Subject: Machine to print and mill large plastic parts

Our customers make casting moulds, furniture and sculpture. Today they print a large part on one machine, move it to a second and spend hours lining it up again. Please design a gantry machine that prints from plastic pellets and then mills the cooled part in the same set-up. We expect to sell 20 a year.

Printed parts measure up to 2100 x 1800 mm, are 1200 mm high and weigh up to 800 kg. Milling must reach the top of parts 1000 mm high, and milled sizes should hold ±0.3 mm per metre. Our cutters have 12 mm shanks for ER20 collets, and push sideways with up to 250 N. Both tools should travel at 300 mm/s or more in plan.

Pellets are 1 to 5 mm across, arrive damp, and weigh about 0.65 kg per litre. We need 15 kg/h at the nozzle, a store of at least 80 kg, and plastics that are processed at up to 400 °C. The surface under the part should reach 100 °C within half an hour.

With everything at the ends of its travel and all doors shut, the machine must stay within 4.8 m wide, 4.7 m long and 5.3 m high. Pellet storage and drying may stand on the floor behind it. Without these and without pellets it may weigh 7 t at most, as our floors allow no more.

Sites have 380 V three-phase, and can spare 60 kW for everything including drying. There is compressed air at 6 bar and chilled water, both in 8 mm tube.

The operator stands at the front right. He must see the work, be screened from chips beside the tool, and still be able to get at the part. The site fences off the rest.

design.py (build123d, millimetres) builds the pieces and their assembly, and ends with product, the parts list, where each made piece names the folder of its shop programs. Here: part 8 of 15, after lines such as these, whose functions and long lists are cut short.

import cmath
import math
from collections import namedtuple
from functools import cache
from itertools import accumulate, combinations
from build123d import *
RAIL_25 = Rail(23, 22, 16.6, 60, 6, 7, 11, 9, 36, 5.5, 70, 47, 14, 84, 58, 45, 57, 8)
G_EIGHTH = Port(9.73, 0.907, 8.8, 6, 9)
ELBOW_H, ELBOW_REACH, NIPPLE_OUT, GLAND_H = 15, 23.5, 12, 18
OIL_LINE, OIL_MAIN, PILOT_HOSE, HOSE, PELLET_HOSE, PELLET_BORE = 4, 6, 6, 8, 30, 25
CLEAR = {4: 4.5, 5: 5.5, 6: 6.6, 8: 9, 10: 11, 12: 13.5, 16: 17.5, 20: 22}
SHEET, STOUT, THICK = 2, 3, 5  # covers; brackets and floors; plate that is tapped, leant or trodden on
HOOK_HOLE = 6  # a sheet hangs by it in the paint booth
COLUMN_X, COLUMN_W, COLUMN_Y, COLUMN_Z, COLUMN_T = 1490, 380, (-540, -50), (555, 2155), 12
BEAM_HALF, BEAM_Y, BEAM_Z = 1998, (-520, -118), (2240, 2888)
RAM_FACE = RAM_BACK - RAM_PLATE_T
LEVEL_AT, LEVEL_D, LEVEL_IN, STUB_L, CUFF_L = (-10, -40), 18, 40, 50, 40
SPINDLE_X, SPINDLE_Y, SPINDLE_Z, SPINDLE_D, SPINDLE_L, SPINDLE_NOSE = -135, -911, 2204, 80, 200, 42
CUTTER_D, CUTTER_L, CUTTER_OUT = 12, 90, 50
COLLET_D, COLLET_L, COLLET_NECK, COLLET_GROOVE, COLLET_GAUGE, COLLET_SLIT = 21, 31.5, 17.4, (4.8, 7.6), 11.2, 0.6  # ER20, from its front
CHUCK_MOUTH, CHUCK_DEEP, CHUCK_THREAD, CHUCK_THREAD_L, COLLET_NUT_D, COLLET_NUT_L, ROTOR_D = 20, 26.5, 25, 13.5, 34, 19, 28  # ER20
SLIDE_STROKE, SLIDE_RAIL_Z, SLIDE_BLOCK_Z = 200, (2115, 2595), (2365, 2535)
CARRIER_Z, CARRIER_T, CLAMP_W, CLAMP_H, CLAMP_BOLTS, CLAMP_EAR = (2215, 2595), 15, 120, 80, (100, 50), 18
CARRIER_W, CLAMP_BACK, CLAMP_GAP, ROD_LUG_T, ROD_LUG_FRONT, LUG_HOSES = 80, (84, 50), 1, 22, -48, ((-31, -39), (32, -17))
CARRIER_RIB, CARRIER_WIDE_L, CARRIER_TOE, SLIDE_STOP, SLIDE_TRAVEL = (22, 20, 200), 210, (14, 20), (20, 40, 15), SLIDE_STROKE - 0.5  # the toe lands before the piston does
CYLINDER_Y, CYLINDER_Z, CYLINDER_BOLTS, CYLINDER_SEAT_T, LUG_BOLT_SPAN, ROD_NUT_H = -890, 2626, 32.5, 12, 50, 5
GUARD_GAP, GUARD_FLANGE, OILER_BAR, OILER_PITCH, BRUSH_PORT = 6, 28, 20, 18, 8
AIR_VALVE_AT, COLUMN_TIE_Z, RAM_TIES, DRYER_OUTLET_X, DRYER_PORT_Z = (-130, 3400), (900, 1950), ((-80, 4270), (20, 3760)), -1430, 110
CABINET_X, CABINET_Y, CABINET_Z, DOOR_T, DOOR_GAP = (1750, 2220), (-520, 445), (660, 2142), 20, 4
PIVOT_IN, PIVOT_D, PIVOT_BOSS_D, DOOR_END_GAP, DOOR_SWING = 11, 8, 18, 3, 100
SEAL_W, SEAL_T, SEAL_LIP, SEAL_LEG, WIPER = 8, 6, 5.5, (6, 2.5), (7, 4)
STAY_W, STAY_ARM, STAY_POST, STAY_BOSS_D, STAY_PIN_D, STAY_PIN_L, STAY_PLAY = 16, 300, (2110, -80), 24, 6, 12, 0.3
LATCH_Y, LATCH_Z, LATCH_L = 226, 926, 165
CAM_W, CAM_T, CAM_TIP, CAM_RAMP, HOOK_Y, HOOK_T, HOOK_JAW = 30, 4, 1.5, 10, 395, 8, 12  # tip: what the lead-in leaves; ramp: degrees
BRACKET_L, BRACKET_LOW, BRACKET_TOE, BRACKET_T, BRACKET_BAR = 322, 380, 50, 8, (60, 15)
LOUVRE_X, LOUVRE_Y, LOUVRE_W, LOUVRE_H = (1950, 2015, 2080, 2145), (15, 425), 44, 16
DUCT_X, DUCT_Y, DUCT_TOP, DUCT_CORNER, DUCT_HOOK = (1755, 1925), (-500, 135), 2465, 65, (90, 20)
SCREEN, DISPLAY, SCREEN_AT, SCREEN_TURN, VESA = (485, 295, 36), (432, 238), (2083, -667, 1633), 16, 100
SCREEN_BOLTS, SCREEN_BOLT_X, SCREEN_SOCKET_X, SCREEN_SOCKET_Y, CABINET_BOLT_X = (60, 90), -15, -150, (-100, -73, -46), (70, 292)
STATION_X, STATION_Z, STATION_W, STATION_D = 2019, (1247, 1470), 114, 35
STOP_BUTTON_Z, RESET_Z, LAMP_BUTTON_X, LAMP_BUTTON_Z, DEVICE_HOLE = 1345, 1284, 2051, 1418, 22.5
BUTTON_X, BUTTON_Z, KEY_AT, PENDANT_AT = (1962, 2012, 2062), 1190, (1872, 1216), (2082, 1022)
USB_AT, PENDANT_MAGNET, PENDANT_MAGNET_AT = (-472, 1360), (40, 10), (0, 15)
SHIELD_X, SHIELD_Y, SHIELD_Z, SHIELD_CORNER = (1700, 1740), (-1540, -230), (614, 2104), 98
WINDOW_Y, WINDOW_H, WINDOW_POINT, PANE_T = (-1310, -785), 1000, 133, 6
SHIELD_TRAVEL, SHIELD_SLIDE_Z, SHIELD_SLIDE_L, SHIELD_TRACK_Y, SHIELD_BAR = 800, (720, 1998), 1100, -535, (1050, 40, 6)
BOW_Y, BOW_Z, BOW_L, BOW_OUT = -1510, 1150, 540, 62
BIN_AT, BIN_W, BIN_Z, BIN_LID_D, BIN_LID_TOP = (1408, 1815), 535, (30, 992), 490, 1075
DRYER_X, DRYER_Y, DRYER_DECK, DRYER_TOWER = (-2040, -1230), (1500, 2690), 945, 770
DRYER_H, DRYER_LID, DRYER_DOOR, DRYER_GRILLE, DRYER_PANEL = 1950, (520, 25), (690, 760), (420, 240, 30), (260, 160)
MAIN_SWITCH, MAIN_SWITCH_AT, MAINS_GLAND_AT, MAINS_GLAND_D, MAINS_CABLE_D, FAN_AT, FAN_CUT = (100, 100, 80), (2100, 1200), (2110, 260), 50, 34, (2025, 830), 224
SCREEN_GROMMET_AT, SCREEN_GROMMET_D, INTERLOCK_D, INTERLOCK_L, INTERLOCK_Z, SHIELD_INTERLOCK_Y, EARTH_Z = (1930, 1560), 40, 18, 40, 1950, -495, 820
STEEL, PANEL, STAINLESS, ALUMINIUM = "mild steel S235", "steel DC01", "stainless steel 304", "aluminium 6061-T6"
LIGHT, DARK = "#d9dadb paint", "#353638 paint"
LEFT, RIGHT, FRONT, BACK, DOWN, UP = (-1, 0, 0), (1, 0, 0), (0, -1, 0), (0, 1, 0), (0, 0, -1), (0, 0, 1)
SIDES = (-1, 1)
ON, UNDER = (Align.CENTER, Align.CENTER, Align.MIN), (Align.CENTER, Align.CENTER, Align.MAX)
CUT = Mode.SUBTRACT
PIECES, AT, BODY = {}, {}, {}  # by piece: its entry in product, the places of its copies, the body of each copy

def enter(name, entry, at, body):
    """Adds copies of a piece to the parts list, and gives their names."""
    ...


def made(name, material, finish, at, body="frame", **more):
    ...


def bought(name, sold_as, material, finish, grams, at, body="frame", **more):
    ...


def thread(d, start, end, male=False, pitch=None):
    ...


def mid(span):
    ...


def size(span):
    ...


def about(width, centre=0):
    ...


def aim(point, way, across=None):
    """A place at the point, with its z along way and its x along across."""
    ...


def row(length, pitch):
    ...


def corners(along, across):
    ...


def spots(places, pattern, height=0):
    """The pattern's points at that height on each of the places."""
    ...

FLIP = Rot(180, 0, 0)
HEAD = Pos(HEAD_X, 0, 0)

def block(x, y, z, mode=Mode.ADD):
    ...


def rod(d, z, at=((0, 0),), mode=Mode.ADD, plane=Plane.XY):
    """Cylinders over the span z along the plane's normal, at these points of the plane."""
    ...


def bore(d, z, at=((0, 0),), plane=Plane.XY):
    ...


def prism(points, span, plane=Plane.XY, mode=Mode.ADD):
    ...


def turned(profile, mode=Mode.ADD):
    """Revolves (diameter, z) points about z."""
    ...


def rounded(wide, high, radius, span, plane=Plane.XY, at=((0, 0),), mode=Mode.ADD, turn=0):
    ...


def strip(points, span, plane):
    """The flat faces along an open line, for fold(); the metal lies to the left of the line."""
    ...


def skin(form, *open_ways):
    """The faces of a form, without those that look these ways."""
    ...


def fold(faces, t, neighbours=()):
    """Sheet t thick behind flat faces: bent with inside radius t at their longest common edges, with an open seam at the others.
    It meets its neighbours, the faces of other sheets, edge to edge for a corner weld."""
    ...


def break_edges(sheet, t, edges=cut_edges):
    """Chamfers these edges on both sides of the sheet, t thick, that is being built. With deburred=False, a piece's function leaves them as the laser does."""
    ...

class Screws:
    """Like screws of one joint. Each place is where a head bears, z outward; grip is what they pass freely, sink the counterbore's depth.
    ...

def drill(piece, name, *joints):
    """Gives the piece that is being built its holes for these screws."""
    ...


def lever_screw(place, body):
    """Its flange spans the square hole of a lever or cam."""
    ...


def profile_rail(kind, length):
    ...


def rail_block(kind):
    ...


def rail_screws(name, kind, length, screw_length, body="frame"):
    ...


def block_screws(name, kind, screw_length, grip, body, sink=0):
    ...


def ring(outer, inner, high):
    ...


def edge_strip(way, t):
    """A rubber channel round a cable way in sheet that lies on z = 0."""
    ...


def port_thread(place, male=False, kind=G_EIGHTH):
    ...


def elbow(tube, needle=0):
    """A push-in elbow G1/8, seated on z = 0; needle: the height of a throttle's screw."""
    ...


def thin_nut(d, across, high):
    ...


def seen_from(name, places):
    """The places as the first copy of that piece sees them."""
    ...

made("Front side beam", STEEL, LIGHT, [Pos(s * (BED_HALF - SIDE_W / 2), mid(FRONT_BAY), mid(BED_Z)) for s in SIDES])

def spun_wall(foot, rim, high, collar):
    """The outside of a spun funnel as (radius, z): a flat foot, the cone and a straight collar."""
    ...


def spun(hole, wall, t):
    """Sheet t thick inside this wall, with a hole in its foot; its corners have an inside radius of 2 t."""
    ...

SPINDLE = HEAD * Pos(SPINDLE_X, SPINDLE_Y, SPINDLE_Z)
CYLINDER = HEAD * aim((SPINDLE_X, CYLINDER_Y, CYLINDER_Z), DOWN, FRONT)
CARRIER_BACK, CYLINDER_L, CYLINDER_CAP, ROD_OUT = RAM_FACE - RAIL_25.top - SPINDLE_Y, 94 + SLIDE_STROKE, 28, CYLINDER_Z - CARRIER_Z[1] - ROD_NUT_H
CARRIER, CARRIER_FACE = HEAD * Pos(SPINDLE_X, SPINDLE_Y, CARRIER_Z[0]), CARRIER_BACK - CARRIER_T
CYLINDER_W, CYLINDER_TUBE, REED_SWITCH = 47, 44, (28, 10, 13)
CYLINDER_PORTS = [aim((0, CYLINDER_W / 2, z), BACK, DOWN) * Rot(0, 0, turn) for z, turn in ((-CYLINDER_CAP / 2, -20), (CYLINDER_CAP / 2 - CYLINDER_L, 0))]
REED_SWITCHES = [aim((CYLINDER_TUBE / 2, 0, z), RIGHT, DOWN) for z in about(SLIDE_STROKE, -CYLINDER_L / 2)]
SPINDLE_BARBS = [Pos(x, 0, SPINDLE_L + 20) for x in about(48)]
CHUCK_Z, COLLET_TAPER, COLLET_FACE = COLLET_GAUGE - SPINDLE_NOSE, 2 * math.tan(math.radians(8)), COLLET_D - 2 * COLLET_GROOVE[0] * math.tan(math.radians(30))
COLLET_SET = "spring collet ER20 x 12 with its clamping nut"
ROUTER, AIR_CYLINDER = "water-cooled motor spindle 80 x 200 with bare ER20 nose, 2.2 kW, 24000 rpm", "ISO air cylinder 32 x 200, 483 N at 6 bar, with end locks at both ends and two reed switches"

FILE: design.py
bought("Collet nut", COLLET_SET, "alloy steel", "blackened steel", 62, AT["Collet"][0], "spindle rotor", threads=[thread(CHUCK_THREAD, (0, 0, COLLET_GROOVE[1]), (0, 0, COLLET_NUT_L), pitch=1.5)])
bought("Cutter", "carbide end mill 12 x 90, two straight flutes", "tungsten carbide", "steel", 130, SPINDLE * Pos(0, 0, -SPINDLE_NOSE - CUTTER_OUT), "spindle rotor")
bought("Air cylinder", AIR_CYLINDER, "aluminium", "aluminium", 780, CYLINDER, "ram",
       threads=[thread(6, (x, y, 0), (x, y, -16)) for x, y in corners(CYLINDER_BOLTS, CYLINDER_BOLTS)] + [port_thread(port) for port in CYLINDER_PORTS])
bought("Air cylinder rod", AIR_CYLINDER, "chromed steel C45", "chrome", 300, CYLINDER, "slide", threads=[thread(10, (0, 0, ROD_OUT), (0, 0, ROD_OUT + 22), True, 1.25)])
enter("Rod nut", {"bought": "ISO4035 M10x1.25"}, CYLINDER * Pos(0, 0, ROD_OUT), "slide")
bought("Throttle elbow", "one-way throttle elbow G1/8, 6 mm tube, meter-out", "brass", "nickel", 18, [CYLINDER * port for port in CYLINDER_PORTS], "ram", threads=[port_thread(Pos(), True)])

SLIDE_RAIL_SCREWS = rail_screws("Slide rail", RAIL_25, size(SLIDE_RAIL_Z), 25, "ram")
SLIDE_BLOCK_SCREWS = block_screws("Slide block", RAIL_25, 16, CARRIER_T - 9, "slide", sink=9)
CLAMP_SCREWS = Screws("Cap screw", 8, 35, CLAMP_EAR, spots([AT["Spindle clamp"][0] * aim((0, 0, CLAMP_H / 2), FRONT)], corners(*CLAMP_BOLTS), CLAMP_EAR), "slide")
SEAT_SCREWS = Screws("Cap screw", 8, 40, CARRIER_T + CARRIER_RIB[1] - 9, spots([CARRIER * aim((0, CARRIER_BACK + CARRIER_RIB[1], CLAMP_H / 2), BACK)], corners(*CLAMP_BOLTS), -9), "slide", sink=9)
LUG_SCREWS = Screws("Cap screw", 8, 25, CARRIER_T - 9, [CARRIER * aim((x, CARRIER_BACK - 9, size(CARRIER_Z) - ROD_LUG_T / 2), BACK) for x in about(LUG_BOLT_SPAN)], "slide", sink=9)
CYLINDER_BRACKET_SCREWS = Screws("Cap screw", 8, 25, CYLINDER_SEAT_T,
                                 spots([HEAD * aim((SPINDLE_X, RAM_FACE, CYLINDER_Z + 40), FRONT)], corners(36, 40), CYLINDER_SEAT_T), "ram")
CYLINDER_SCREWS = Screws("Cap screw", 6, 25, CYLINDER_SEAT_T, spots([CYLINDER], corners(CYLINDER_BOLTS, CYLINDER_BOLTS), CYLINDER_SEAT_T), "ram")


def make_spindle_carrier():  # flange block 25 table
    """A channel whose ribs straddle the blocks. The longer rib ends in a toe, which the air presses on the slide's stop."""
    (wide, deep, short), long, half = CARRIER_RIB, size(CARRIER_Z), CLAMP_W / 2
    back = CARRIER_BACK + deep + CARRIER_TOE[0]
    with BuildPart() as carrier:
        block((-CARRIER_W / 2, half), (CARRIER_FACE, back), (0, long))
        block((-half, half), (CARRIER_FACE, back), (0, CARRIER_WIDE_L))
        fillet(carrier.edges().filter_by(Axis.Y), 8.5)
        block((-half, half), (CARRIER_BACK + deep, back), (0, long - CARRIER_TOE[1]), CUT)
        block((wide - half, half - wide), (CARRIER_BACK, back), (0, long), CUT)
        block((-half, 0), (CARRIER_BACK, back), (short, long), CUT)
        drill(carrier, "Spindle carrier", SLIDE_BLOCK_SCREWS, SEAT_SCREWS, LUG_SCREWS)
    return carrier.part


def make_slide_stop():
    with BuildPart() as stop:
        Box(*SLIDE_STOP, align=ON)
    return stop.part


def make_spindle_seat():
    with BuildPart() as seat:
        block(about(CLAMP_W), (0, CARRIER_FACE), (0, CLAMP_H))
        bore(SPINDLE_D, (0, CLAMP_H))
        drill(seat, "Spindle seat", SEAT_SCREWS, CLAMP_SCREWS)
    return seat.part


def make_rod_lug():  # rod end M10x1.25
    with BuildPart() as lug:
        block(about(CARRIER_W), (ROD_LUG_FRONT, CARRIER_FACE), (-ROD_LUG_T, 0))
        bore(10, (-ROD_LUG_T, 0), [(0, CYLINDER_Y - SPINDLE_Y)])
        bore(HOSE, (-ROD_LUG_T, 0), LUG_HOSES)  # these grip the spindle's water hoses
        drill(lug, "Rod lug", LUG_SCREWS)
    return lug.part


def make_spindle_clamp():
    with BuildPart() as clamp:
        block(about(CLAMP_BACK[0]), (-CLAMP_BACK[1] - CLAMP_GAP, -CLAMP_GAP), (0, CLAMP_H))
        block(about(CLAMP_W), (-CLAMP_EAR, -CLAMP_GAP), (0, CLAMP_H))
        bore(SPINDLE_D, (0, CLAMP_H))
        drill(clamp, "Spindle clamp", CLAMP_SCREWS)
    return clamp.part


def make_cylinder_bracket():  # ISO mounting 32
    back = RAM_FACE - CYLINDER_Y
    with BuildPart() as bracket:
        block(about(60), (-28, back), (-CYLINDER_SEAT_T, 0))
        block(about(60), (back - CYLINDER_SEAT_T, back), (0, 75))
        Hole(15.05)
        drill(bracket, "Cylinder bracket", CYLINDER_BRACKET_SCREWS, CYLINDER_SCREWS)
    return bracket.part


def make_slide_rail():
    return profile_rail(RAIL_25, size(SLIDE_RAIL_Z))


def make_slide_block():
    return rail_block(RAIL_25)


def make_spindle():
    with BuildPart() as housing:
        rod(SPINDLE_D, (0, SPINDLE_L))
        chamfer(housing.edges().filter_by(GeomType.CIRCLE), 2)
        rod(22, (SPINDLE_L, SPINDLE_L + 25))  # plug
        for barb in SPINDLE_BARBS:
            rod(10, (-20, 0), plane=Plane(barb))
            bore(4, (-40, 0), plane=Plane(barb))
        bore(ROTOR_D + 0.1, (0, 160))
    return housing.part


def make_spindle_shaft():  # ER20 chuck
    shoulder, throat = CHUCK_Z + CHUCK_THREAD_L, CHUCK_MOUTH - CHUCK_DEEP * COLLET_TAPER
    with BuildPart() as shaft:
        turned([(CHUCK_MOUTH, CHUCK_Z), (CHUCK_THREAD, CHUCK_Z), (CHUCK_THREAD, shoulder), (ROTOR_D, shoulder), (ROTOR_D, 159.9), (0, 159.9), (0, 5), (throat, 5), (throat, CHUCK_Z + CHUCK_DEEP)])
        for side in SIDES:
            block((side * 11, side * ROTOR_D), about(ROTOR_D), (-13, -4), CUT)  # spanner flats
    return shaft.part


def make_collet():  # ER20 collet
    """Slit from both ends in turn: the nut drives it into the taper, which closes it on the cutter."""
    front, back = COLLET_GROOVE
    taper = [(CHUCK_MOUTH + (COLLET_GAUGE - z) * COLLET_TAPER, z) for z in (back, COLLET_L)]
    with BuildPart() as collet:
        turned([(CUTTER_D, 0), (COLLET_FACE, 0), (COLLET_D, front), (COLLET_NECK, front), (COLLET_NECK, back), *taper, (CUTTER_D, COLLET_L)])
        for start, turn in ((-5, 0), (4, 30)):
            with Locations((0, 0, start)):
                with PolarLocations(COLLET_D / 2, 6, turn):
                    Box(COLLET_D / 2, COLLET_SLIT, COLLET_L, align=ON, mode=CUT)
    return collet.part


def make_collet_nut():  # ER20 nut
    front, back = COLLET_GROOVE
    with BuildPart() as nut:
        turned([(COLLET_FACE, 0), (COLLET_NUT_D - 4, 0), (COLLET_NUT_D, 2), (COLLET_NUT_D, COLLET_NUT_L), (CHUCK_THREAD, COLLET_NUT_L), (CHUCK_THREAD, back - 0.5),
                (COLLET_NECK, back - 0.5), (COLLET_NECK, front + 0.5), (COLLET_D, front + 0.5), (COLLET_D, front)])
        bore(COLLET_D, (front + 0.5, back), [(0.7, 0)])  # the off-centre lip draws the collet out
        with PolarLocations(COLLET_NUT_D / 2, 6):
            Box(4, COLLET_NUT_D, 9, align=ON, mode=CUT)  # spanner flats
    return nut.part


def make_cutter():
    with BuildPart() as cutter:
        rod(CUTTER_D, (0, CUTTER_L))
        for turn in (0, 180):
            prism([(2, 0.6), (7, -0.2), (7, -7), (-3, -7), (-1, -4)], (0, 35), Plane(Rot(0, 0, turn)), CUT)  # a flute, raked to a right-hand cutting edge
            prism([(6, 0.2), (7, 0.2), (7, 5), (3, 5)], (0, 35), Plane(Rot(0, 0, turn)), CUT)  # the relief behind it
    return cutter.part


def make_air_cylinder():  # ISO cylinder front 32
    with BuildPart() as body:
        rounded(CYLINDER_TUBE, CYLINDER_TUBE, 6, (-CYLINDER_L, 0))
        for port in CYLINDER_PORTS:
            rounded(CYLINDER_W, CYLINDER_W, 5, about(CYLINDER_CAP, port.position.Z))
            bore(G_EIGHTH.d, (-G_EIGHTH.deep, 0), plane=Plane(port))
            bore(5, (-15, 0), plane=Plane(port))
        bore(4, [port.position.Z for port in CYLINDER_PORTS], [(0, 12)])  # from the ports into the chambers
        rod(30, (0, 18))
        for switch in REED_SWITCHES:
            rounded(*REED_SWITCH[:2], 2, (0, REED_SWITCH[2]), Plane(switch))
        bore(32, (CYLINDER_CAP - CYLINDER_L, -CYLINDER_CAP))
        bore(12.1, (-CYLINDER_CAP, 18))
        bore(6, (-16, 0), corners(CYLINDER_BOLTS, CYLINDER_BOLTS))
    return body.part


def make_air_cylinder_rod():
    with BuildPart() as piston:
        rod(31.9, (CYLINDER_CAP - CYLINDER_L, -CYLINDER_CAP - SLIDE_STROKE))
        rod(12, (CYLINDER_CAP - CYLINDER_L, ROD_OUT))
        rod(10, (ROD_OUT, ROD_OUT + 22))
    return piston.part


def make_rod_nut():  # it locks the rod in the lug
    return thin_nut(10, 16, ROD_NUT_H)


def make_throttle_elbow():
    return elbow(PILOT_HOSE, 8)


# ---------------------------------------------------------------- Shield: it slides back between the right column and the cabinet
COLUMN_OUT = COLUMN_X + COLUMN_W / 2
TRACKS = [aim((COLUMN_OUT, SHIELD_TRACK_Y, z), RIGHT) for z in SHIELD_SLIDE_Z]
TRACK_W, TRACK_T, TRACK_WALL, TRACK_HOLES, RUNNER_HOLES = 76, SHIELD_X[0] - COLUMN_OUT, 3, (40, 170, 310, 440), (-760, -450, -100, 250)
RUNNER_SLOT, RUNNER_DATUM = 12, RUNNER_HOLES[2]  # one round hole places a runner; the others are slots so long
SHIELD = aim((SHIELD_X[0], mid(SHIELD_Y), mid(SHIELD_Z)), RIGHT)
BOW = aim((SHIELD_X[1], BOW_Y, BOW_Z), RIGHT, UP)
BOW_HOLES = [(x, 0) for x in about(BOW_L - 56)]
SHIELD_SLIDE = "heavy ball bearing slide 76 x 20, 1100 long, travel 800, 150 kg, with a detent at each end"

made("Shield back", PANEL, DARK, SHIELD, "shield")
made("Shield bar", STEEL, DARK, spots(TRACKS, [(mid(RUNNER_HOLES[::3]), 0)], TRACK_T + STOUT), "shield")
made("Shield skin", PANEL, DARK, SHIELD, "shield")
made("Shield pane", "PC", "clear", SHIELD * Pos(0, 0, size(SHIELD_X) - SHEET - PANE_T), "shield")
bought("Bow handle", "aluminium bow handle 540 long, M6", "aluminium", "aluminium", 620, BOW, "shield", threads=[thread(6, (x, y, 0), (x, y, 9)) for x, y in BOW_HOLES])
bought("Shield track", SHIELD_SLIDE, "steel", "zinc steel", 3300, TRACKS)
bought("Shield runner", SHIELD_SLIDE, "steel", "zinc steel", 2700, TRACKS, "shield")

TRACK_SCREWS = Screws("Button screw", 6, 10, TRACK_WALL, spots(TRACKS, [(x, 0) for x in TRACK_HOLES], TRACK_WALL))
RUNNER_SCREWS = Screws("Button screw", 6, 12, TRACK_WALL + STOUT, [at * FLIP for at in spots(TRACKS, [(x, 0) for x in RUNNER_HOLES], TRACK_T - TRACK_WALL)], "shield")
BOW_SCREWS = Screws("Button screw", 6, 10, SHEET, [at * FLIP for at in spots([BOW], BOW_HOLES, -SHEET)], "shield")


def window(grown, span, mode=CUT):
    """An arrowhead that points to the front."""
    front, back = (y - mid(SHIELD_Y) + s * grown for y, s in zip(WINDOW_Y, SIDES))
    half = WINDOW_H / 2 + grown
    prism([(front, -half), (back, -half), (back - WINDOW_POINT, 0), (back, half), (front, half), (front - WINDOW_POINT, 0)], span, mode=mode)


def shield_outline():
    (front, back), (low, high) = about(size(SHIELD_Y)), about(size(SHIELD_Z))
    return [(front + SHIELD_CORNER, low), (back, low), (back, high), (front + SHIELD_CORNER, high), (front, high - SHIELD_CORNER), (front, low + SHIELD_CORNER)]


def make_shield_back(deburred=True):
    with BuildPart() as back:
        prism(shield_outline(), (0, STOUT))
        window(35, (0, STOUT))
        bore(16, (0, STOUT), [(BOW_Y - mid(SHIELD_Y), BOW_Z - mid(SHIELD_Z) + x) for x, _ in BOW_HOLES])  # to the handle's screws
        drill(back, "Shield back", RUNNER_SCREWS)
        if deburred:
            break_edges(back, STOUT)
    return back.part


def make_shield_bar():  # welded inside the back, it takes a runner's screws
    with BuildPart() as bar:
        Box(*SHIELD_BAR, align=ON)
        drill(bar, "Shield bar", RUNNER_SCREWS)
    return bar.part


def make_shield_skin(deburred=True):
    with BuildPart() as form:
        prism(shield_outline(), (STOUT, size(SHIELD_X)))
    with BuildPart() as tray:
        fold(skin(form, DOWN), SHEET)
        window(0, (0, size(SHIELD_X)))
        drill(tray, "Shield skin", BOW_SCREWS)
        if deburred:
            break_edges(tray, SHEET)
    return tray.part


def make_shield_pane():
    with BuildPart() as pane:
        window(25, (0, PANE_T), Mode.ADD)
    return pane.part


def make_bow_handle():
    with BuildPart() as bow:
        with BuildSketch(Plane.XZ):
            with BuildLine():
                for half, out in ((BOW_L / 2, BOW_OUT), (BOW_L / 2 - 42, BOW_OUT - 18)):
                    ThreePointArc((-half, 0), (0, out), (half, 0))
                for side in SIDES:
                    Line((side * BOW_L / 2, 0), (side * (BOW_L / 2 - 42), 0))
            make_face()
        extrude(amount=14, both=True)
        bore(6, (0, 9), BOW_HOLES)
    return bow.part


def make_shield_track():
    with BuildPart() as track:
        block((0, SHIELD_SLIDE_L + TRACK_WALL), about(TRACK_W), (0, TRACK_T - 2))
        block((0, SHIELD_SLIDE_L), about(TRACK_W - 16), (TRACK_WALL, TRACK_T), CUT)
        block((0, SHIELD_SLIDE_L), about(TRACK_W - 8), (7.95, 14.05), CUT)  # ball races
        block((0, 10), (12, 22), (0, 7))  # stop
        drill(track, "Shield track", TRACK_SCREWS)
    return track.part


def make_shield_runner():  # its balls and detents are left out
    run = (-SHIELD_TRAVEL, SHIELD_SLIDE_L - SHIELD_TRAVEL)
    with BuildPart() as runner:
        block(run, about(TRACK_W - 18), (8, TRACK_T))
        block(run, about(TRACK_W - 8.1), (8, 14))
        block(run, about(20), (8, TRACK_T - TRACK_WALL), CUT)
        block((10, 20), (12, 22), (4, 8))  # stop
        drill(runner, "Shield runner", RUNNER_SCREWS)
        with BuildSketch(Plane.XY.offset(TRACK_T)):
            with Locations(*[(x, 0) for x in RUNNER_HOLES if x != RUNNER_DATUM]):
                SlotOverall(RUNNER_SLOT, CLEAR[RUNNER_SCREWS.d])
        extrude(amount=-TRACK_WALL, mode=CUT)
    return runner.part


# ---------------------------------------------------------------- Cabinet, on two brackets beside the right column
CABINET = Pos(CABINET_X[0], mid(CABINET_Y), CABINET_Z[0])  # the left wall's lower edge
CABINET_W, CABINET_D, CABINET_H = size(CABINET_X), size(CABINET_Y), size(CABINET_Z)
WALL_W, DOOR_Z = CABINET_W - DOOR_T - DOOR_GAP, (STOUT + DOOR_END_GAP, CABINET_H - STOUT - DOOR_END_GAP)
SEAL_L, ROOF_WAY, ROOF_WAY_AT = CABINET_H - 2 * STOUT, (size(DUCT_X) - 36, 204, 20), (mid(DUCT_X) - CABINET_X[0], DUCT_Y[1] - 125 - mid(CABINET_Y))
PIVOT = (CABINET_W - PIVOT_IN, PIVOT_IN - CABINET_D / 2)
STAY_PINS = [(CABINET * Pos(*PIVOT, DOOR_Z[0] + SHEET) * Rot(0, 0, -swing) * Pos(-SHEET, STAY_ARM)).position for swing in (0, DOOR_SWING)]  # with the door shut, and open
STAY_WAYS = [Vector(*STAY_POST, pin.Z) - pin for pin in STAY_PINS]
FLOOR_PINS = [PIVOT, (STAY_POST[0] - CABINET_X[0], STAY_POST[1] - mid(CABINET_Y))]
WIPER_Y, CAM_REACH = (PIVOT[1] + PIVOT_BOSS_D / 2, CABINET_D / 2 - 2 * SHEET), CABINET_Y[1] - LATCH_Y - CAM_W / 2
BRACKET_Y = [y - s * BRACKET_T / 2 for y, s in zip(CABINET_Y, SIDES)]
BAR_Y = [y - s * BRACKET_BAR[0] / 2 for y, s in zip(CABINET_Y, SIDES)]
TIE_Y, TIE_Z, TIE = -240, 2121, (40, 25)
MOUNTING_PLATE, STANDOFF_L = (860, 1340), 18
PLATE_AT = CABINET * aim((SHEET, 0, CABINET_H / 2), RIGHT)
PLATE_HOLES = corners(MOUNTING_PLATE[0] - 40, MOUNTING_PLATE[1] - 40)
LATCH = aim((CABINET_X[1], LATCH_Y, LATCH_Z), RIGHT)
CAM_Z = WALL_W - SHEET - CABINET_W  # the cam bears behind the rear wall's flange
SCREEN_BACK = Pos(SCREEN_AT) * Rot(0, 0, SCREEN_TURN) * aim((0, SCREEN[2], 0), FRONT)
SCREEN_SOCKETS = [aim((SCREEN_SOCKET_X, y, 0), DOWN) for y in SCREEN_SOCKET_Y]
STATION = aim((STATION_X, CABINET_Y[0], mid(STATION_Z)), FRONT)
STOP_BUTTON = aim((STATION_X, CABINET_Y[0] - STATION_D, STOP_BUTTON_Z), FRONT)
WHITE_BUTTONS = [aim((STATION_X, CABINET_Y[0] - STATION_D, RESET_Z), FRONT), aim((LAMP_BUTTON_X, CABINET_Y[0] - STATION_D, LAMP_BUTTON_Z), FRONT)]
BLACK_BUTTONS = [aim((x, CABINET_Y[0], BUTTON_Z), FRONT) for x in BUTTON_X]
KEY_SWITCH = aim((KEY_AT[0], CABINET_Y[0], KEY_AT[1]), FRONT)
USB_SOCKET = aim((CABINET_X[1], *USB_AT), RIGHT)
PENDANT = aim((PENDANT_AT[0], CABINET_Y[0], PENDANT_AT[1]), FRONT)
BUTTON_BACK, BUTTON_PITCH, USB_BACK = aim((0, 0, -45), DOWN), 4.5, aim((0, 0, -30), DOWN)
DEVICE_THREAD = [thread(22, (0, 0, 0), (0, 0, -14), True, 1)]
STOP_UNIT, DOOR_LATCH = "compact emergency stop 22 mm, 40 mm head, twist release, 2 NC contacts in its barrel", "quarter-turn lever latch, 22 mm hole"

made("Cabinet bracket", STEEL, LIGHT, [Pos(CABINET_X[0], y, BRACKET_LOW) for y in BRACKET_Y])
made("Cabinet bearer", STEEL, LIGHT, [Pos(CABINET_X[0], y, CABINET_Z[0]) for y in BAR_Y])
made("Cabinet tie", STEEL, LIGHT, aim((COLUMN_OUT, TIE_Y, TIE_Z), RIGHT))
made("Cabinet floor", PANEL, LIGHT, CABINET)
made("Cabinet walls", PANEL, LIGHT, CABINET)
made("Cabinet roof", PANEL, LIGHT, CABINET * Pos(0, 0, CABINET_H - STOUT))
made("Louvre", PANEL, LIGHT, [Pos(x, mid(LOUVRE_Y), CABINET_Z[1]) for x in LOUVRE_X])
made("Duct side", PANEL, LIGHT, [Pos(x, BEAM_Y[1] + 1, CABINET_Z[1]) for x in (DUCT_X[0], DUCT_X[1] - SHEET)])
made("Duct back", PANEL, LIGHT, Pos(mid(DUCT_X), BEAM_Y[1] + 1, CABINET_Z[1]))
made("Duct front", PANEL, LIGHT, Pos(mid(DUCT_X), DUCT_Y[0] + SHEET / 2, CABINET_Z[1]))
made("Button station", PANEL, LIGHT, STATION)
made("Plate standoff", STEEL, LIGHT, spots([PLATE_AT], PLATE_HOLES))
made("Mounting plate", "galvanised steel DX51D", "zinc steel", PLATE_AT * Pos(0, 0, STANDOFF_L))
made("Screen bracket", STEEL, DARK, Pos(SCREEN_BACK.position))
made("Cabinet door", PANEL, LIGHT, CABINET * Pos(CABINET_W, 0, 0), "door")
made("Cam hook", STEEL, LIGHT, Pos(CABINET_X[1], HOOK_Y, LATCH_Z), "door")
made("Pivot boss", STEEL, LIGHT, CABINET * Pos(*PIVOT, STOUT))
made("Stay boss", STEEL, LIGHT, Pos(*STAY_POST, CABINET_Z[0] + STOUT))
made("Latch cam", STEEL, "zinc steel", LATCH * Pos(0, 0, CAM_Z), "latch")
made("Door stay", STEEL, "zinc steel", aim(STAY_PINS[0], UP, tuple(STAY_WAYS[0])), "stay")
bought("Stay pin", "stud M6 x 14 with a plain end", "steel", "steel", 3, Pos(STAY_PINS[0]), "door", threads=[thread(STAY_PIN_D, (0, 0, STOUT), (0, 0, STAY_PIN_L), True)])
enter("Stay nut", {"bought": "ISO7040 M6"}, Pos(STAY_PINS[0]) * Pos(0, 0, STOUT + STAY_PLAY), "door")
bought("Door seal", "self-adhesive soft foam strip 8 x 6", "foam", "#cfd0d2 rubber", 12, CABINET * Pos(WALL_W, CABINET_D / 2, STOUT))
bought("Hinge seal", "self-adhesive soft foam edge seal for 2 mm sheet, lip 5.5", "foam", "#cfd0d2 rubber", 15, CABINET * Pos(WALL_W, -CABINET_D / 2, STOUT))
bought("Door wiper", "self-adhesive foam strip 7 x 4 with a sliding skin", "foam", "#cfd0d2 rubber", 5,
       [CABINET * aim((WALL_W + SEAL_T + WIPER[0] / 2, mid(WIPER_Y), z), way) for z, way in ((STOUT, UP), (CABINET_H - STOUT, DOWN))])
bought("Door pivot", "headed grooved pin 8 x 16", "steel", "zinc steel", 8,
       [CABINET * aim((*PIVOT, z), way) for z, way in ((0, DOWN), (CABINET_H, UP))] + [Pos(*STAY_POST, STAY_PINS[0].Z + STOUT + STAY_PLAY)])
bought("Latch body", DOOR_LATCH, "zinc", "chrome", 90, LATCH, "door", threads=DEVICE_THREAD)
bought("Latch lever", DOOR_LATCH, "zinc", "chrome", 260, LATCH, "latch", threads=[thread(6, (0, 0, CAM_Z - 3.5), (0, 0, CAM_Z + 10))])
lever_screw(LATCH * Pos(0, 0, CAM_Z - CAM_T) * FLIP, "latch")
bought("Screen", "industrial touch monitor 19.5 inch, VESA 100, 24 V 30 W", "aluminium", "black paint", 4200, SCREEN_BACK,
       threads=[thread(5, (x, y, 0), (x, y, 10)) for x, y in corners(VESA, VESA)])
bought("Screen glass", "industrial touch monitor 19.5 inch, VESA 100, 24 V 30 W", "glass", "#e9e9ee plastic", 600, SCREEN_BACK * Pos(0, 0, SCREEN[2] - 3))
bought("Stop button body", STOP_UNIT, "PA6", "grey plastic", 45, STOP_BUTTON, threads=DEVICE_THREAD)
bought("Stop button", STOP_UNIT, "PA6", "#c0201e plastic", 15, STOP_BUTTON, "stop button")
bought("White button", "lit push button 22 mm, white, 1 NO, 24 V", "PA6", "white plastic", 35, WHITE_BUTTONS, threads=DEVICE_THREAD)
bought("Black button", "push button 22 mm, black, 1 NO", "PA6", "black plastic", 30, BLACK_BUTTONS, threads=DEVICE_THREAD)
bought("Key switch", "key selector switch 22 mm, 2 positions, with key and tag", "zinc", "chrome", 75, KEY_SWITCH, threads=DEVICE_THREAD)
bought("USB socket", "panel USB socket 22 mm, with flap 30 x 50", "PA6", "black plastic", 30, USB_SOCKET, "door", threads=DEVICE_THREAD)
bought("Panel nut", "panel nut M22 x 1", "brass", "zinc steel", 8, [at * Pos(0, 0, -SHEET) * FLIP for at in (STOP_BUTTON, *WHITE_BUTTONS, *BLACK_BUTTONS, KEY_SWITCH, LATCH, USB_SOCKET)],
       ["frame"] * 7 + ["door"] * 2, threads=[thread(22, (0, 0, 0), (0, 0, 5), pitch=1)])
bought("Roof edge strip", "EPDM edge strip for 3 mm sheet, 640 long", "rubber EPDM", "black rubber", 38, AT["Cabinet roof"][0] * Pos(ROOF_WAY_AT))
bought("Pendant", "wireless handwheel pendant 73 x 185, 4 axes, 100 pulses, with its cells and USB receiver", "ABS", "black plastic", 480, PENDANT)
enter("Pendant magnet", {"bought": "MAGNET 40x10"}, spots([PENDANT], [PENDANT_MAGNET_AT]), "frame")

CABINET_SCREWS = Screws("Button screw", 8, 16, STOUT, [Pos(CABINET_X[0] + x, y, CABINET_Z[0] + STOUT) for y in BAR_Y for x in CABINET_BOLT_X])
TIE_SCREW = Screws("Button screw", 8, 16, SHEET, [aim((CABINET_X[0] + SHEET, TIE_Y, TIE_Z), RIGHT)])
MOUNTING_SCREWS = Screws("Button screw", 8, 16, THICK, spots(AT["Mounting plate"], PLATE_HOLES, THICK))
VESA_SCREWS = Screws("Button screw", 5, 12, THICK, spots([SCREEN_BACK * FLIP], corners(VESA, VESA), THICK))
SCREEN_SCREWS = Screws("Button screw", 5, 8, SHEET, spots([aim((SCREEN_BACK.position.X + SCREEN_BOLT_X, CABINET_Y[0], SCREEN_AT[2]), BACK)], corners(*SCREEN_BOLTS), SHEET))


def make_cabinet_bracket(deburred=True):
    high = CABINET_Z[0] - BRACKET_BAR[1] - BRACKET_LOW
    with BuildPart() as bracket:
        prism([(0, 0), (BRACKET_TOE, 0), (BRACKET_L, high - 5), (BRACKET_L, high), (0, high)], about(BRACKET_T), Plane.XZ)
        if deburred:
            break_edges(bracket, BRACKET_T)
    return bracket.part


def make_cabinet_bearer():
    with BuildPart() as bar:
        block((0, BRACKET_L), about(BRACKET_BAR[0]), (-BRACKET_BAR[1], 0))
        drill(bar, "Cabinet bearer", CABINET_SCREWS)
    return bar.part


def make_cabinet_tie():
    with BuildPart() as tie:
        Box(*TIE, CABINET_X[0] - COLUMN_OUT, align=ON)
        drill(tie, "Cabinet tie", TIE_SCREW)
    return tie.part


def make_cabinet_floor(deburred=True):
    with BuildPart() as floor:
        block((0, CABINET_W), about(CABINET_D), (0, STOUT))
        bore(PIVOT_D, (0, STOUT), FLOOR_PINS)
        device_holes("Cabinet floor", AT["Mains gland"], MAINS_GLAND_D + 0.2)
        drill(floor, "Cabinet floor", CABINET_SCREWS)
        if deburred:
            break_edges(floor, STOUT)
    return floor.part


def make_cabinet_roof(deburred=True):
    with BuildPart() as roof:
        block((0, CABINET_W), about(CABINET_D), (0, STOUT))
        bore(PIVOT_D, (0, STOUT), [PIVOT])
        rounded(8, size(LOUVRE_Y) - 40, 3, (0, STOUT), at=[(x - CABINET_X[0], mid(LOUVRE_Y) - mid(CABINET_Y)) for x in LOUVRE_X], mode=CUT)
        rounded(*ROOF_WAY, (0, STOUT), at=[ROOF_WAY_AT], mode=CUT)  # into the duct
        if deburred:
            break_edges(roof, STOUT)
    return roof.part


def make_roof_edge_strip():
    return edge_strip(ROOF_WAY, STOUT)


def device_holes(name, places, d=DEVICE_HOLE, deep=10):
    for place in places:
        bore(d, (-deep, 1), plane=Plane(AT[name][0].inverse() * place))


def make_cabinet_walls(deburred=True):
    front, back = about(CABINET_D)
    with BuildPart() as walls:
        fold(strip([(WALL_W, back - 40), (WALL_W, back), (0, back), (0, front), (WALL_W, front)], (STOUT, CABINET_H - STOUT), Plane.XY), SHEET)
        device_holes("Cabinet walls", [*BLACK_BUTTONS, KEY_SWITCH])
        device_holes("Cabinet walls", [STOP_BUTTON, *WHITE_BUTTONS], 36, STATION_D + 10)
        for name, wide in (("Cabinet fan", FAN_CUT), ("Main switch", MAIN_SWITCH[0] + 2)):
            rounded(wide, wide, 1, (-SHEET, 0), Plane(*seen_from("Cabinet walls", AT[name])), mode=CUT)
        for name, d in (("Screen grommet", SCREEN_GROMMET_D), ("Interlock", INTERLOCK_D + 0.3)):
            device_holes("Cabinet walls", AT[name], d)
        drill(walls, "Cabinet walls", TIE_SCREW, SCREEN_SCREWS, MAIN_SWITCH_SCREWS)
        if deburred:
            break_edges(walls, SHEET)
    return walls.part


def make_louvre(deburred=True):
    left, right = about(LOUVRE_W)
    with BuildPart() as hood:
        fold(strip([(right, 0), (right, LOUVRE_H), (left, LOUVRE_H), (left, 0)], about(size(LOUVRE_Y)), Plane.XZ), SHEET)
        if deburred:
            break_edges(hood, SHEET)
    return hood.part


def duct_line():
    back, top = DUCT_Y[1] - BEAM_Y[1] - 1, DUCT_TOP - CABINET_Z[1]
    return [(back, 0), (back, top - DUCT_CORNER), (back - DUCT_CORNER, top), (0, top)]


def make_duct_side(deburred=True):
    front, under = DUCT_Y[0] - BEAM_Y[1] - 1, BEAM_Z[0] - CABINET_Z[1] - 1
    with BuildPart() as side:
        prism([*duct_line(), (0, under), (front, under), (front, 0)], (0, SHEET), Plane.YZ)
        bore(HOOK_HOLE, (0, SHEET), [DUCT_HOOK], Plane.YZ)
        if deburred:
            break_edges(side, SHEET)
    return side.part


def make_duct_back(deburred=True):
    with BuildPart() as back:
        fold(strip(duct_line(), about(size(DUCT_X) - 2 * SHEET), Plane.YZ), SHEET)
        if deburred:
            break_edges(back, SHEET)
    return back.part


def make_duct_front():
    with BuildPart() as front:
        Box(size(DUCT_X) - 2 * SHEET, SHEET, BEAM_Z[0] - CABINET_Z[1] - 1, align=ON)
    return front.part


def make_button_station():
    with BuildPart() as form:
        Box(STATION_W, size(STATION_Z), STATION_D, align=ON)
    with BuildPart() as station:
        fold(skin(form, DOWN), SHEET)
        device_holes("Button station", [STOP_BUTTON, *WHITE_BUTTONS])
    return station.part


def make_plate_standoff():
    return ring(30, 8, STANDOFF_L)


def make_mounting_plate():
    with BuildPart() as plate:
        rounded(*MOUNTING_PLATE, 5, (0, THICK))
        drill(plate, "Mounting plate", MOUNTING_SCREWS, TRUNK_SCREWS, TOP_HAT_SCREWS, DRIVE_SCREWS)
    return plate.part


def make_screen_bracket(deburred=True):  # VESA 100
    wall, half = CABINET_Y[0] - SCREEN_BACK.position.Y, 78
    rise = half * math.tan(math.radians(SCREEN_TURN))
    with BuildPart() as bracket:
        fold(strip([(30, wall), (-half, wall), (-half, -rise), (half, rise)], about(VESA + 30), Plane.XY), THICK)
        drill(bracket, "Screen bracket", VESA_SCREWS, SCREEN_SCREWS)
        if deburred:
            break_edges(bracket, THICK)
    return bracket.part


def make_cabinet_door():
    with BuildPart() as form:
        block((-DOOR_T, 0), about(CABINET_D), DOOR_Z)
    with BuildPart() as door:
        fold(skin(form, LEFT), SHEET)
        bore(PIVOT_D + 0.2, (0, CABINET_H), [(-PIVOT_IN, PIVOT[1])])
        device_holes("Cabinet door", [LATCH, USB_SOCKET])
        device_holes("Cabinet door", AT["Stay pin"], STAY_PIN_D)
    return door.part


def make_cam_hook():
    """The long cam drops into it beside the wall's flange, so that the seal's push doesn't bend the cam."""
    back = CAM_Z - CAM_T - STAY_PLAY
    with BuildPart() as hook:
        block((back - HOOK_JAW, -SHEET), about(HOOK_T), (-CAM_W - 5, CAM_W / 2))
        prism([(CAM_Z + 4, CAM_W / 2), (CAM_Z + 4, -CAM_W / 2 - 1), (back, -CAM_W / 2 - 1), (back, 0), (back - 4, CAM_W / 2)], about(HOOK_T), Plane.XZ, CUT)
    return hook.part


def make_pivot_boss():  # the door stands on it
    return ring(PIVOT_BOSS_D, PIVOT_D, DOOR_END_GAP)


def make_stay_boss():  # the stay slides on it
    return ring(STAY_BOSS_D, PIVOT_D, DOOR_END_GAP + SHEET)


def make_door_stay():
    """Its slot runs on a pin in the floor, and ends before the door can reach the screen."""
    slot = STAY_WAYS[0].length - PIVOT_D, STAY_WAYS[1].length - STAY_PLAY / 2
    with BuildPart() as stay:
        with BuildSketch():
            SlotCenterPoint((slot[1] / 2 + 2, 0), (0, 0), STAY_W)
            SlotCenterPoint((mid(slot), 0), (slot[0], 0), PIVOT_D + STAY_PLAY, mode=CUT)
            Circle((STAY_PIN_D + STAY_PLAY) / 2, mode=CUT)
        extrude(amount=STOUT)
    return stay.part


def make_stay_pin():  # plug-welded in the door's lower flange
    with BuildPart() as pin:
        rod(STAY_PIN_D, (-SHEET, STAY_PIN_L))
    return pin.part


def make_stay_nut():  # its nylon insert holds it just clear of the stay
    return thin_nut(STAY_PIN_D, 10, 7)


def make_door_wiper():  # between the door's flanges and the floor and roof
    with BuildPart() as wiper:
        Box(WIPER[0], size(WIPER_Y), WIPER[1], align=ON)
    return wiper.part


def make_door_seal():  # the latch squeezes it by a third
    with BuildPart() as seal:
        block((0, SEAL_T), (-SEAL_W, 0), (0, SEAL_L))
    return seal.part


def make_hinge_seal():  # it sits on the front wall's edge
    long, thick = SEAL_LEG
    with BuildPart() as seal:
        prism([(-long, -thick), (SEAL_LIP, -thick), (SEAL_LIP, SHEET), (0, SHEET + thick), (-long, SHEET + thick)], (0, SEAL_L))
        block((-long, 0), (0, SHEET), (0, SEAL_L), CUT)
    return seal.part


def make_door_pivot():
    with BuildPart() as pin:
        rod(PIVOT_D, (-16, 0))
        rod(14, (0, 2))
    return pin.part


def make_latch_body():
    with BuildPart() as body:
        rod(54, (0, 10))
        chamfer(body.edges().sort_by(Axis.Z)[-1], 3)
        rod(22, (CAM_Z + 0.1, 0))
        Hole(7.05)
        prism([(-2, -2), (16, -2), (16, 9), (9, 16), (-2, 16)], (4, 10), mode=CUT)  # the quarter turn's stops: the lever is lifted to open
    return body.part


def make_latch_lever():
    with BuildPart() as lever:
        rounded(LATCH_L, 36, 8, (30, 42), at=[(LATCH_L / 2 - 20, 0)])
        rod(36, (10.1, 30))
        rod(14, (CAM_Z, 11))
        block((0, 14), about(4), (5, 11))  # stop tongue
        block(about(9), about(9), (CAM_Z - 3.5, CAM_Z))
        bore(6, (CAM_Z - 3.5, CAM_Z + 10))
    return lever.part


def make_latch_cam():
    ramp = (CAM_T - CAM_TIP) / math.tan(math.radians(CAM_RAMP))
    with BuildPart() as cam:
        rounded(CAM_REACH + CAM_W / 2, CAM_W, 10, (-CAM_T, 0), at=[(mid((CAM_REACH, -CAM_W / 2)), 0)])
        block(about(9.2), about(9.2), (-CAM_T, 0), CUT)
        prism([(CAM_REACH - ramp, 0), (CAM_REACH, CAM_TIP - CAM_T), (CAM_REACH, 0)], about(CAM_W), Plane.XZ, CUT)  # the lead-in draws the door onto its seal
    return cam.part

def make_screen():
    wide, high, deep = SCREEN
    with BuildPart() as case:
        rounded(wide, high, 6, (0, deep))
        chamfer(case.edges().group_by(Axis.Z)[-1], 2)
        block(about(DISPLAY[0]), about(DISPLAY[1]), (deep - 3, deep), CUT)
        bore(5, (0, 10), corners(VESA, VESA))
        for socket in SCREEN_SOCKETS:  # supply, video and touch
            rounded(14, 5, 1, (-8, 0), Plane(socket), mode=CUT)
    return case.part


def make_screen_glass():
    with BuildPart() as glass:
        Box(DISPLAY[0] - 3, DISPLAY[1] - 3, 2, align=ON)  # bonded, with room round its edge
    return glass.part


def terminals(place, count, pitch):
    """The mouths of a row of terminals along the place's x."""
    bore(min(0.7 * pitch, 5.5), (-6, 0), [((k - (count - 1) / 2) * pitch, 0) for k in range(count)], Plane(place))


def device_body(bezel):
    rod(22, (BUTTON_BACK.position.Z, 0))
    rod(29, (0, bezel))
    terminals(BUTTON_BACK, 4, BUTTON_PITCH)


def make_stop_button_body():
    with BuildPart() as body:
        device_body(14)
        bore(12.1, (-10, 14))
        bore(16, (-10, 0))
    return body.part


def make_stop_button():
    with BuildPart() as head:
        turned([(0, -6), (15.9, -6), (15.9, 0), (12, 0), (12, 19), (40, 19), (40, 30), (32, 40), (0, 42)])
    return head.part


def push_button():  # cap and body are one here
    with BuildPart() as button:
        device_body(8)
        rod(23, (8, 11))
        fillet(button.edges().sort_by(Axis.Z)[-1], 2)
    return button.part


def make_white_button():
    return push_button()


def make_black_button():
    return push_button()


def make_key_switch():  # key and body are one here
    with BuildPart() as switch:
        device_body(14)
        rod(38, (0, 5))
        block(about(3), about(24), (14, 40))  # key
        rounded(16, 80, 6, (30, 34), at=[(0, -42)])  # tag
    return switch.part


def make_panel_nut():
    return ring(29, 22, 5)


def make_pendant():
    with BuildPart() as pendant:
        half = [(33, -92), (33, -10), (37, 10), (37, 55), (25, 72), (23, 93)]
        prism(half + [(-x, y) for x, y in half[::-1]], (0, 36))
        fillet(pendant.edges().filter_by(Axis.Z), 8)
        chamfer(pendant.edges().group_by(Axis.Z)[-1], 3)
        rod(58, (36, 52), [(0, 30)])  # handwheel
        rod(10, (52, 66), [(14, 18)])
        selectors = [(-8, -22), (-8, -62)]
        rod(30, (36, 39), selectors)
        rod(18, (39, 54), selectors)
        bore(PENDANT_MAGNET[0] + 0.1, (0, PENDANT_MAGNET[1]), [PENDANT_MAGNET_AT])
    return pendant.part


def make_pendant_magnet():
    with BuildPart() as magnet:
        rod(PENDANT_MAGNET[0], (0, PENDANT_MAGNET[1]))
    return magnet.part


def make_usb_socket():
    with BuildPart() as socket:
        rod(22, (USB_BACK.position.Z, 0))
        rounded(30, 50, 4, (0, 4))
        rounded(12.5, 5, 0.5, (-9, 0), Plane(USB_BACK), mode=CUT)
    return socket.part


# ---------------------------------------------------------------- Pellet bin and dryer, on the floor behind the gantry
BIN = Pos(*BIN_AT, 0)
BIN_MOUTH, BIN_FUNNEL_Z, BIN_SHEET = BIN_LID_D - 6 * SHEET, (150, 380), 1.5
POT_D, POT_VENT_D, BIN_VENT_D, BIN_VENTS, BIN_OUTLET_Z, BIN_OUTLET_L = 60, 2.5, 10, row(160, 20), 75, 320
POT_VENTS = [Rot(0, 0, turn) * aim((POT_D / 2, 0, BIN_OUTLET_Z - BIN_Z[0] + z), RIGHT) for turn in row(100, 20) for z in row(75, 5)]
DRYER_INLET = aim((size(DRYER_X) / 2 + CUFF_L, BIN_AT[1] - DRYER_Y[0], DRYER_PORT_Z), RIGHT)
DRYER_SOCKETS = [aim((DRYER_OUTLET_X - mid(DRYER_X) - x, -10, DRYER_PORT_Z), FRONT) for x in (90, 140)]
DRYER_OUTLET = aim((DRYER_OUTLET_X - mid(DRYER_X), -CUFF_L, DRYER_PORT_Z), FRONT)
BIN_LATCH = "toggle latch 70 x 24 with catch, weld-on"

made("Bin plinth", PANEL, "black paint", BIN)
made("Bin wall", PANEL, LIGHT, BIN * Pos(0, 0, BIN_Z[0]))
made("Bin back wall", PANEL, LIGHT, BIN * Pos(0, 0, BIN_Z[0]) * Rot(0, 0, 180))
made("Bin top", PANEL, LIGHT, BIN * Pos(0, 0, BIN_Z[1] - SHEET))
made("Bin drum", STAINLESS, "stainless", BIN * Pos(0, 0, BIN_FUNNEL_Z[1]))
made("Bin funnel", STAINLESS, "stainless", BIN * Pos(0, 0, BIN_FUNNEL_Z[0]))
made("Bin pot", STAINLESS, "stainless", BIN * Pos(0, 0, BIN_Z[0]))
made("Bin outlet", STAINLESS, "stainless", BIN * aim((-POT_D / 4, 0, BIN_OUTLET_Z), LEFT))
made("Bin lid", PANEL, LIGHT, BIN * Pos(0, 0, BIN_LID_TOP))
bought("Bin latch", BIN_LATCH, "stainless steel", "stainless", 60, [BIN * Rot(0, 0, turn) * aim((BIN_W / 2, 0, BIN_Z[1]), RIGHT) for turn in (0, 180)])

bought("Bin catch", BIN_LATCH, "stainless steel", "stainless", 15, list(AT["Bin latch"]))
bought("Dryer", "dehumidifying pellet dryer with conveying blower, 100 kg, 380 V 8 kW", "steel", LIGHT, 260000, Pos(mid(DRYER_X), DRYER_Y[0], 0))


def make_bin_plinth(deburred=True):
    with BuildPart() as form:
        Box(BIN_W + 6, BIN_W + 6, BIN_Z[0], align=ON)
    with BuildPart() as plinth:
        fold(skin(form, DOWN), SHEET)
        if deburred:
            break_edges(plinth, SHEET)
    return plinth.part


def make_bin_wall(deburred=True):
    half = BIN_W / 2
    with BuildPart() as wall:
        fold(strip([(SHEET - half, -half), (half, -half), (half, half)], (0, size(BIN_Z) - SHEET), Plane.XY), SHEET)
        if deburred:
            break_edges(wall, SHEET)
    return wall.part


def make_bin_back_wall(deburred=True):
    with BuildPart() as wall:
        add(make_bin_wall(deburred=False))
        bore(PELLET_BORE + 0.4, (0, BIN_W), [(0, BIN_OUTLET_Z - BIN_Z[0])], Plane.YZ)
        bore(BIN_VENT_D, (0, BIN_W), [(y, BIN_FUNNEL_Z[0]) for y in BIN_VENTS], Plane.YZ)  # air for the pot
        if deburred:
            break_edges(wall, SHEET)
    return wall.part


def make_bin_top(deburred=True):
    with BuildPart() as top:
        rounded(BIN_W, BIN_W, 2, (0, SHEET))
        Hole(BIN_MOUTH / 2)
        if deburred:
            break_edges(top, SHEET)
    return top.part


def make_bin_drum():
    return ring(BIN_MOUTH, BIN_MOUTH - 2 * BIN_SHEET, BIN_LID_TOP - SHEET - BIN_FUNNEL_Z[1])


def make_bin_funnel():
    return spun(POT_D - 2 * SHEET, spun_wall(POT_D + 8, BIN_MOUTH, size(BIN_FUNNEL_Z), 15), BIN_SHEET)


def make_bin_pot():
    """The dryer draws air in at the fine holes, and the pellets out with it."""
    level = BIN_OUTLET_Z - BIN_Z[0]
    with BuildPart() as pot:
        add(ring(POT_D, POT_D - 2 * SHEET, BIN_FUNNEL_Z[0] - BIN_Z[0]))
        bore(PELLET_BORE, (-POT_D, 0), [(0, level)], Plane.YZ)
        with Locations(*POT_VENTS):
            Cylinder(POT_VENT_D / 2, 4 * SHEET, mode=CUT)
    return pot.part


def make_bin_outlet():
    return ring(PELLET_BORE, PELLET_BORE - 3, BIN_OUTLET_L)


def make_bin_lid():
    rim = BIN_LID_TOP - BIN_Z[1] - 8
    with BuildPart() as lid:
        rod(BIN_LID_D, (-rim, 0))
        fillet(lid.edges().sort_by(Axis.Z)[-1], 3 * SHEET)
        offset(amount=-SHEET, openings=lid.faces().sort_by(Axis.Z)[0])
    return lid.part


def make_bin_latch():  # base, lever and hook are one here, shut past centre
    hook = (BIN_LID_D - BIN_W) / 2
    with BuildPart() as latch:
        rounded(24, 50, 4, (0, 12), at=[(0, -28)])
        block(about(16), (-10, 45), (6, 10))
        block(about(16), (41, 45), (hook + 0.2, 10))
    return latch.part


def make_bin_catch():  # on the lid, under the latch's hook
    with BuildPart() as catch:
        block(about(16), (29, 41), about(20, (BIN_LID_D - BIN_W) / 2))
        bore(BIN_LID_D, about(100), [(0, -BIN_W / 2)], Plane.XZ)
    return catch.part


def make_dryer():
    wide, plinth = size(DRYER_X), 60
    with BuildPart() as dryer:
        block(about(wide), (0, size(DRYER_Y)), (plinth, DRYER_DECK))
        block(about(wide - 36), (0, DRYER_TOWER), (DRYER_DECK, DRYER_H))  # drying hopper's case
        fillet(dryer.edges().filter_by(Axis.Z), 5)
        block(about(wide - 60), (30, size(DRYER_Y) - 30), (0, plinth))
        block(about(wide - 60), (DRYER_TOWER, DRYER_TOWER + 110), (DRYER_DECK, DRYER_H - 50))  # air duct
        block(about(wide - 36), (DRYER_TOWER + 25, DRYER_TOWER + 140), (DRYER_DECK + 155, DRYER_H - 100))  # heater box
        rod(DRYER_LID[0], (DRYER_H, DRYER_H + DRYER_LID[1]), [(0, DRYER_TOWER / 2)])  # hopper's lid
        door, side = Plane(aim((0, size(DRYER_Y), mid((plinth, DRYER_DECK))), BACK)), Plane(aim((-wide / 2, DRYER_TOWER / 2, DRYER_DECK - DRYER_PANEL[1]), LEFT))
        rounded(*DRYER_DOOR, 10, (0, STOUT), door)  # filter door with the air intake
        rounded(DRYER_GRILLE[0], 8, 3, (-STOUT, STOUT), door, [(0, z) for z in row(*DRYER_GRILLE[1:])], CUT)
        rounded(*DRYER_PANEL, 6, (0, STOUT), side)  # its controller
        for socket, d in zip(DRYER_SOCKETS, (23, 12)):  # supply and signals
            rod(d, (-10, 0), plane=Plane(socket))
        for mouth in (DRYER_INLET, DRYER_OUTLET):  # hose cuffs
            rod(PELLET_HOSE + 6, (-CUFF_L, 0), plane=Plane(mouth))
            bore(PELLET_BORE, (-CUFF_L, 0), plane=Plane(mouth))
    return dryer.part


# ---------------------------------------------------------------- Oil, air, water and pellets
def on_column(x, z):
    return aim((x, COLUMN_Y[1], z), BACK, LEFT)


def oiler_row(count, side):
    return [aim((x, side * (OILER_BAR / 2 + NIPPLE_OUT), OILER_BAR / 2), (0, side, 0)) for x in row(count * OILER_PITCH, OILER_PITCH)]


OILER_L = 7 * OILER_PITCH + 10
OILER_HOLES = [(x, 0) for x in about(OILER_L - 16)]
LEFT_OILER = dict(zip(("Table block-1", "Table block-2", "onward", "Oil brush-1", "feed", "Table block-3"), oiler_row(6, -1)))
RIGHT_OILER = dict(zip(("Table block-4", "Table block-5", "feed", "Table block-6"), oiler_row(4, 1)))
SADDLE_OILER = dict(zip(("Saddle block-3", "Ram block-2", "Ball nut-1", "feed", "Ram block-4", "Saddle block-4", "Oil brush-2", "Saddle block-1", "Ram block-1", "Ram block-3", "Saddle block-2"),
                        oiler_row(6, 1) + oiler_row(5, -1)))
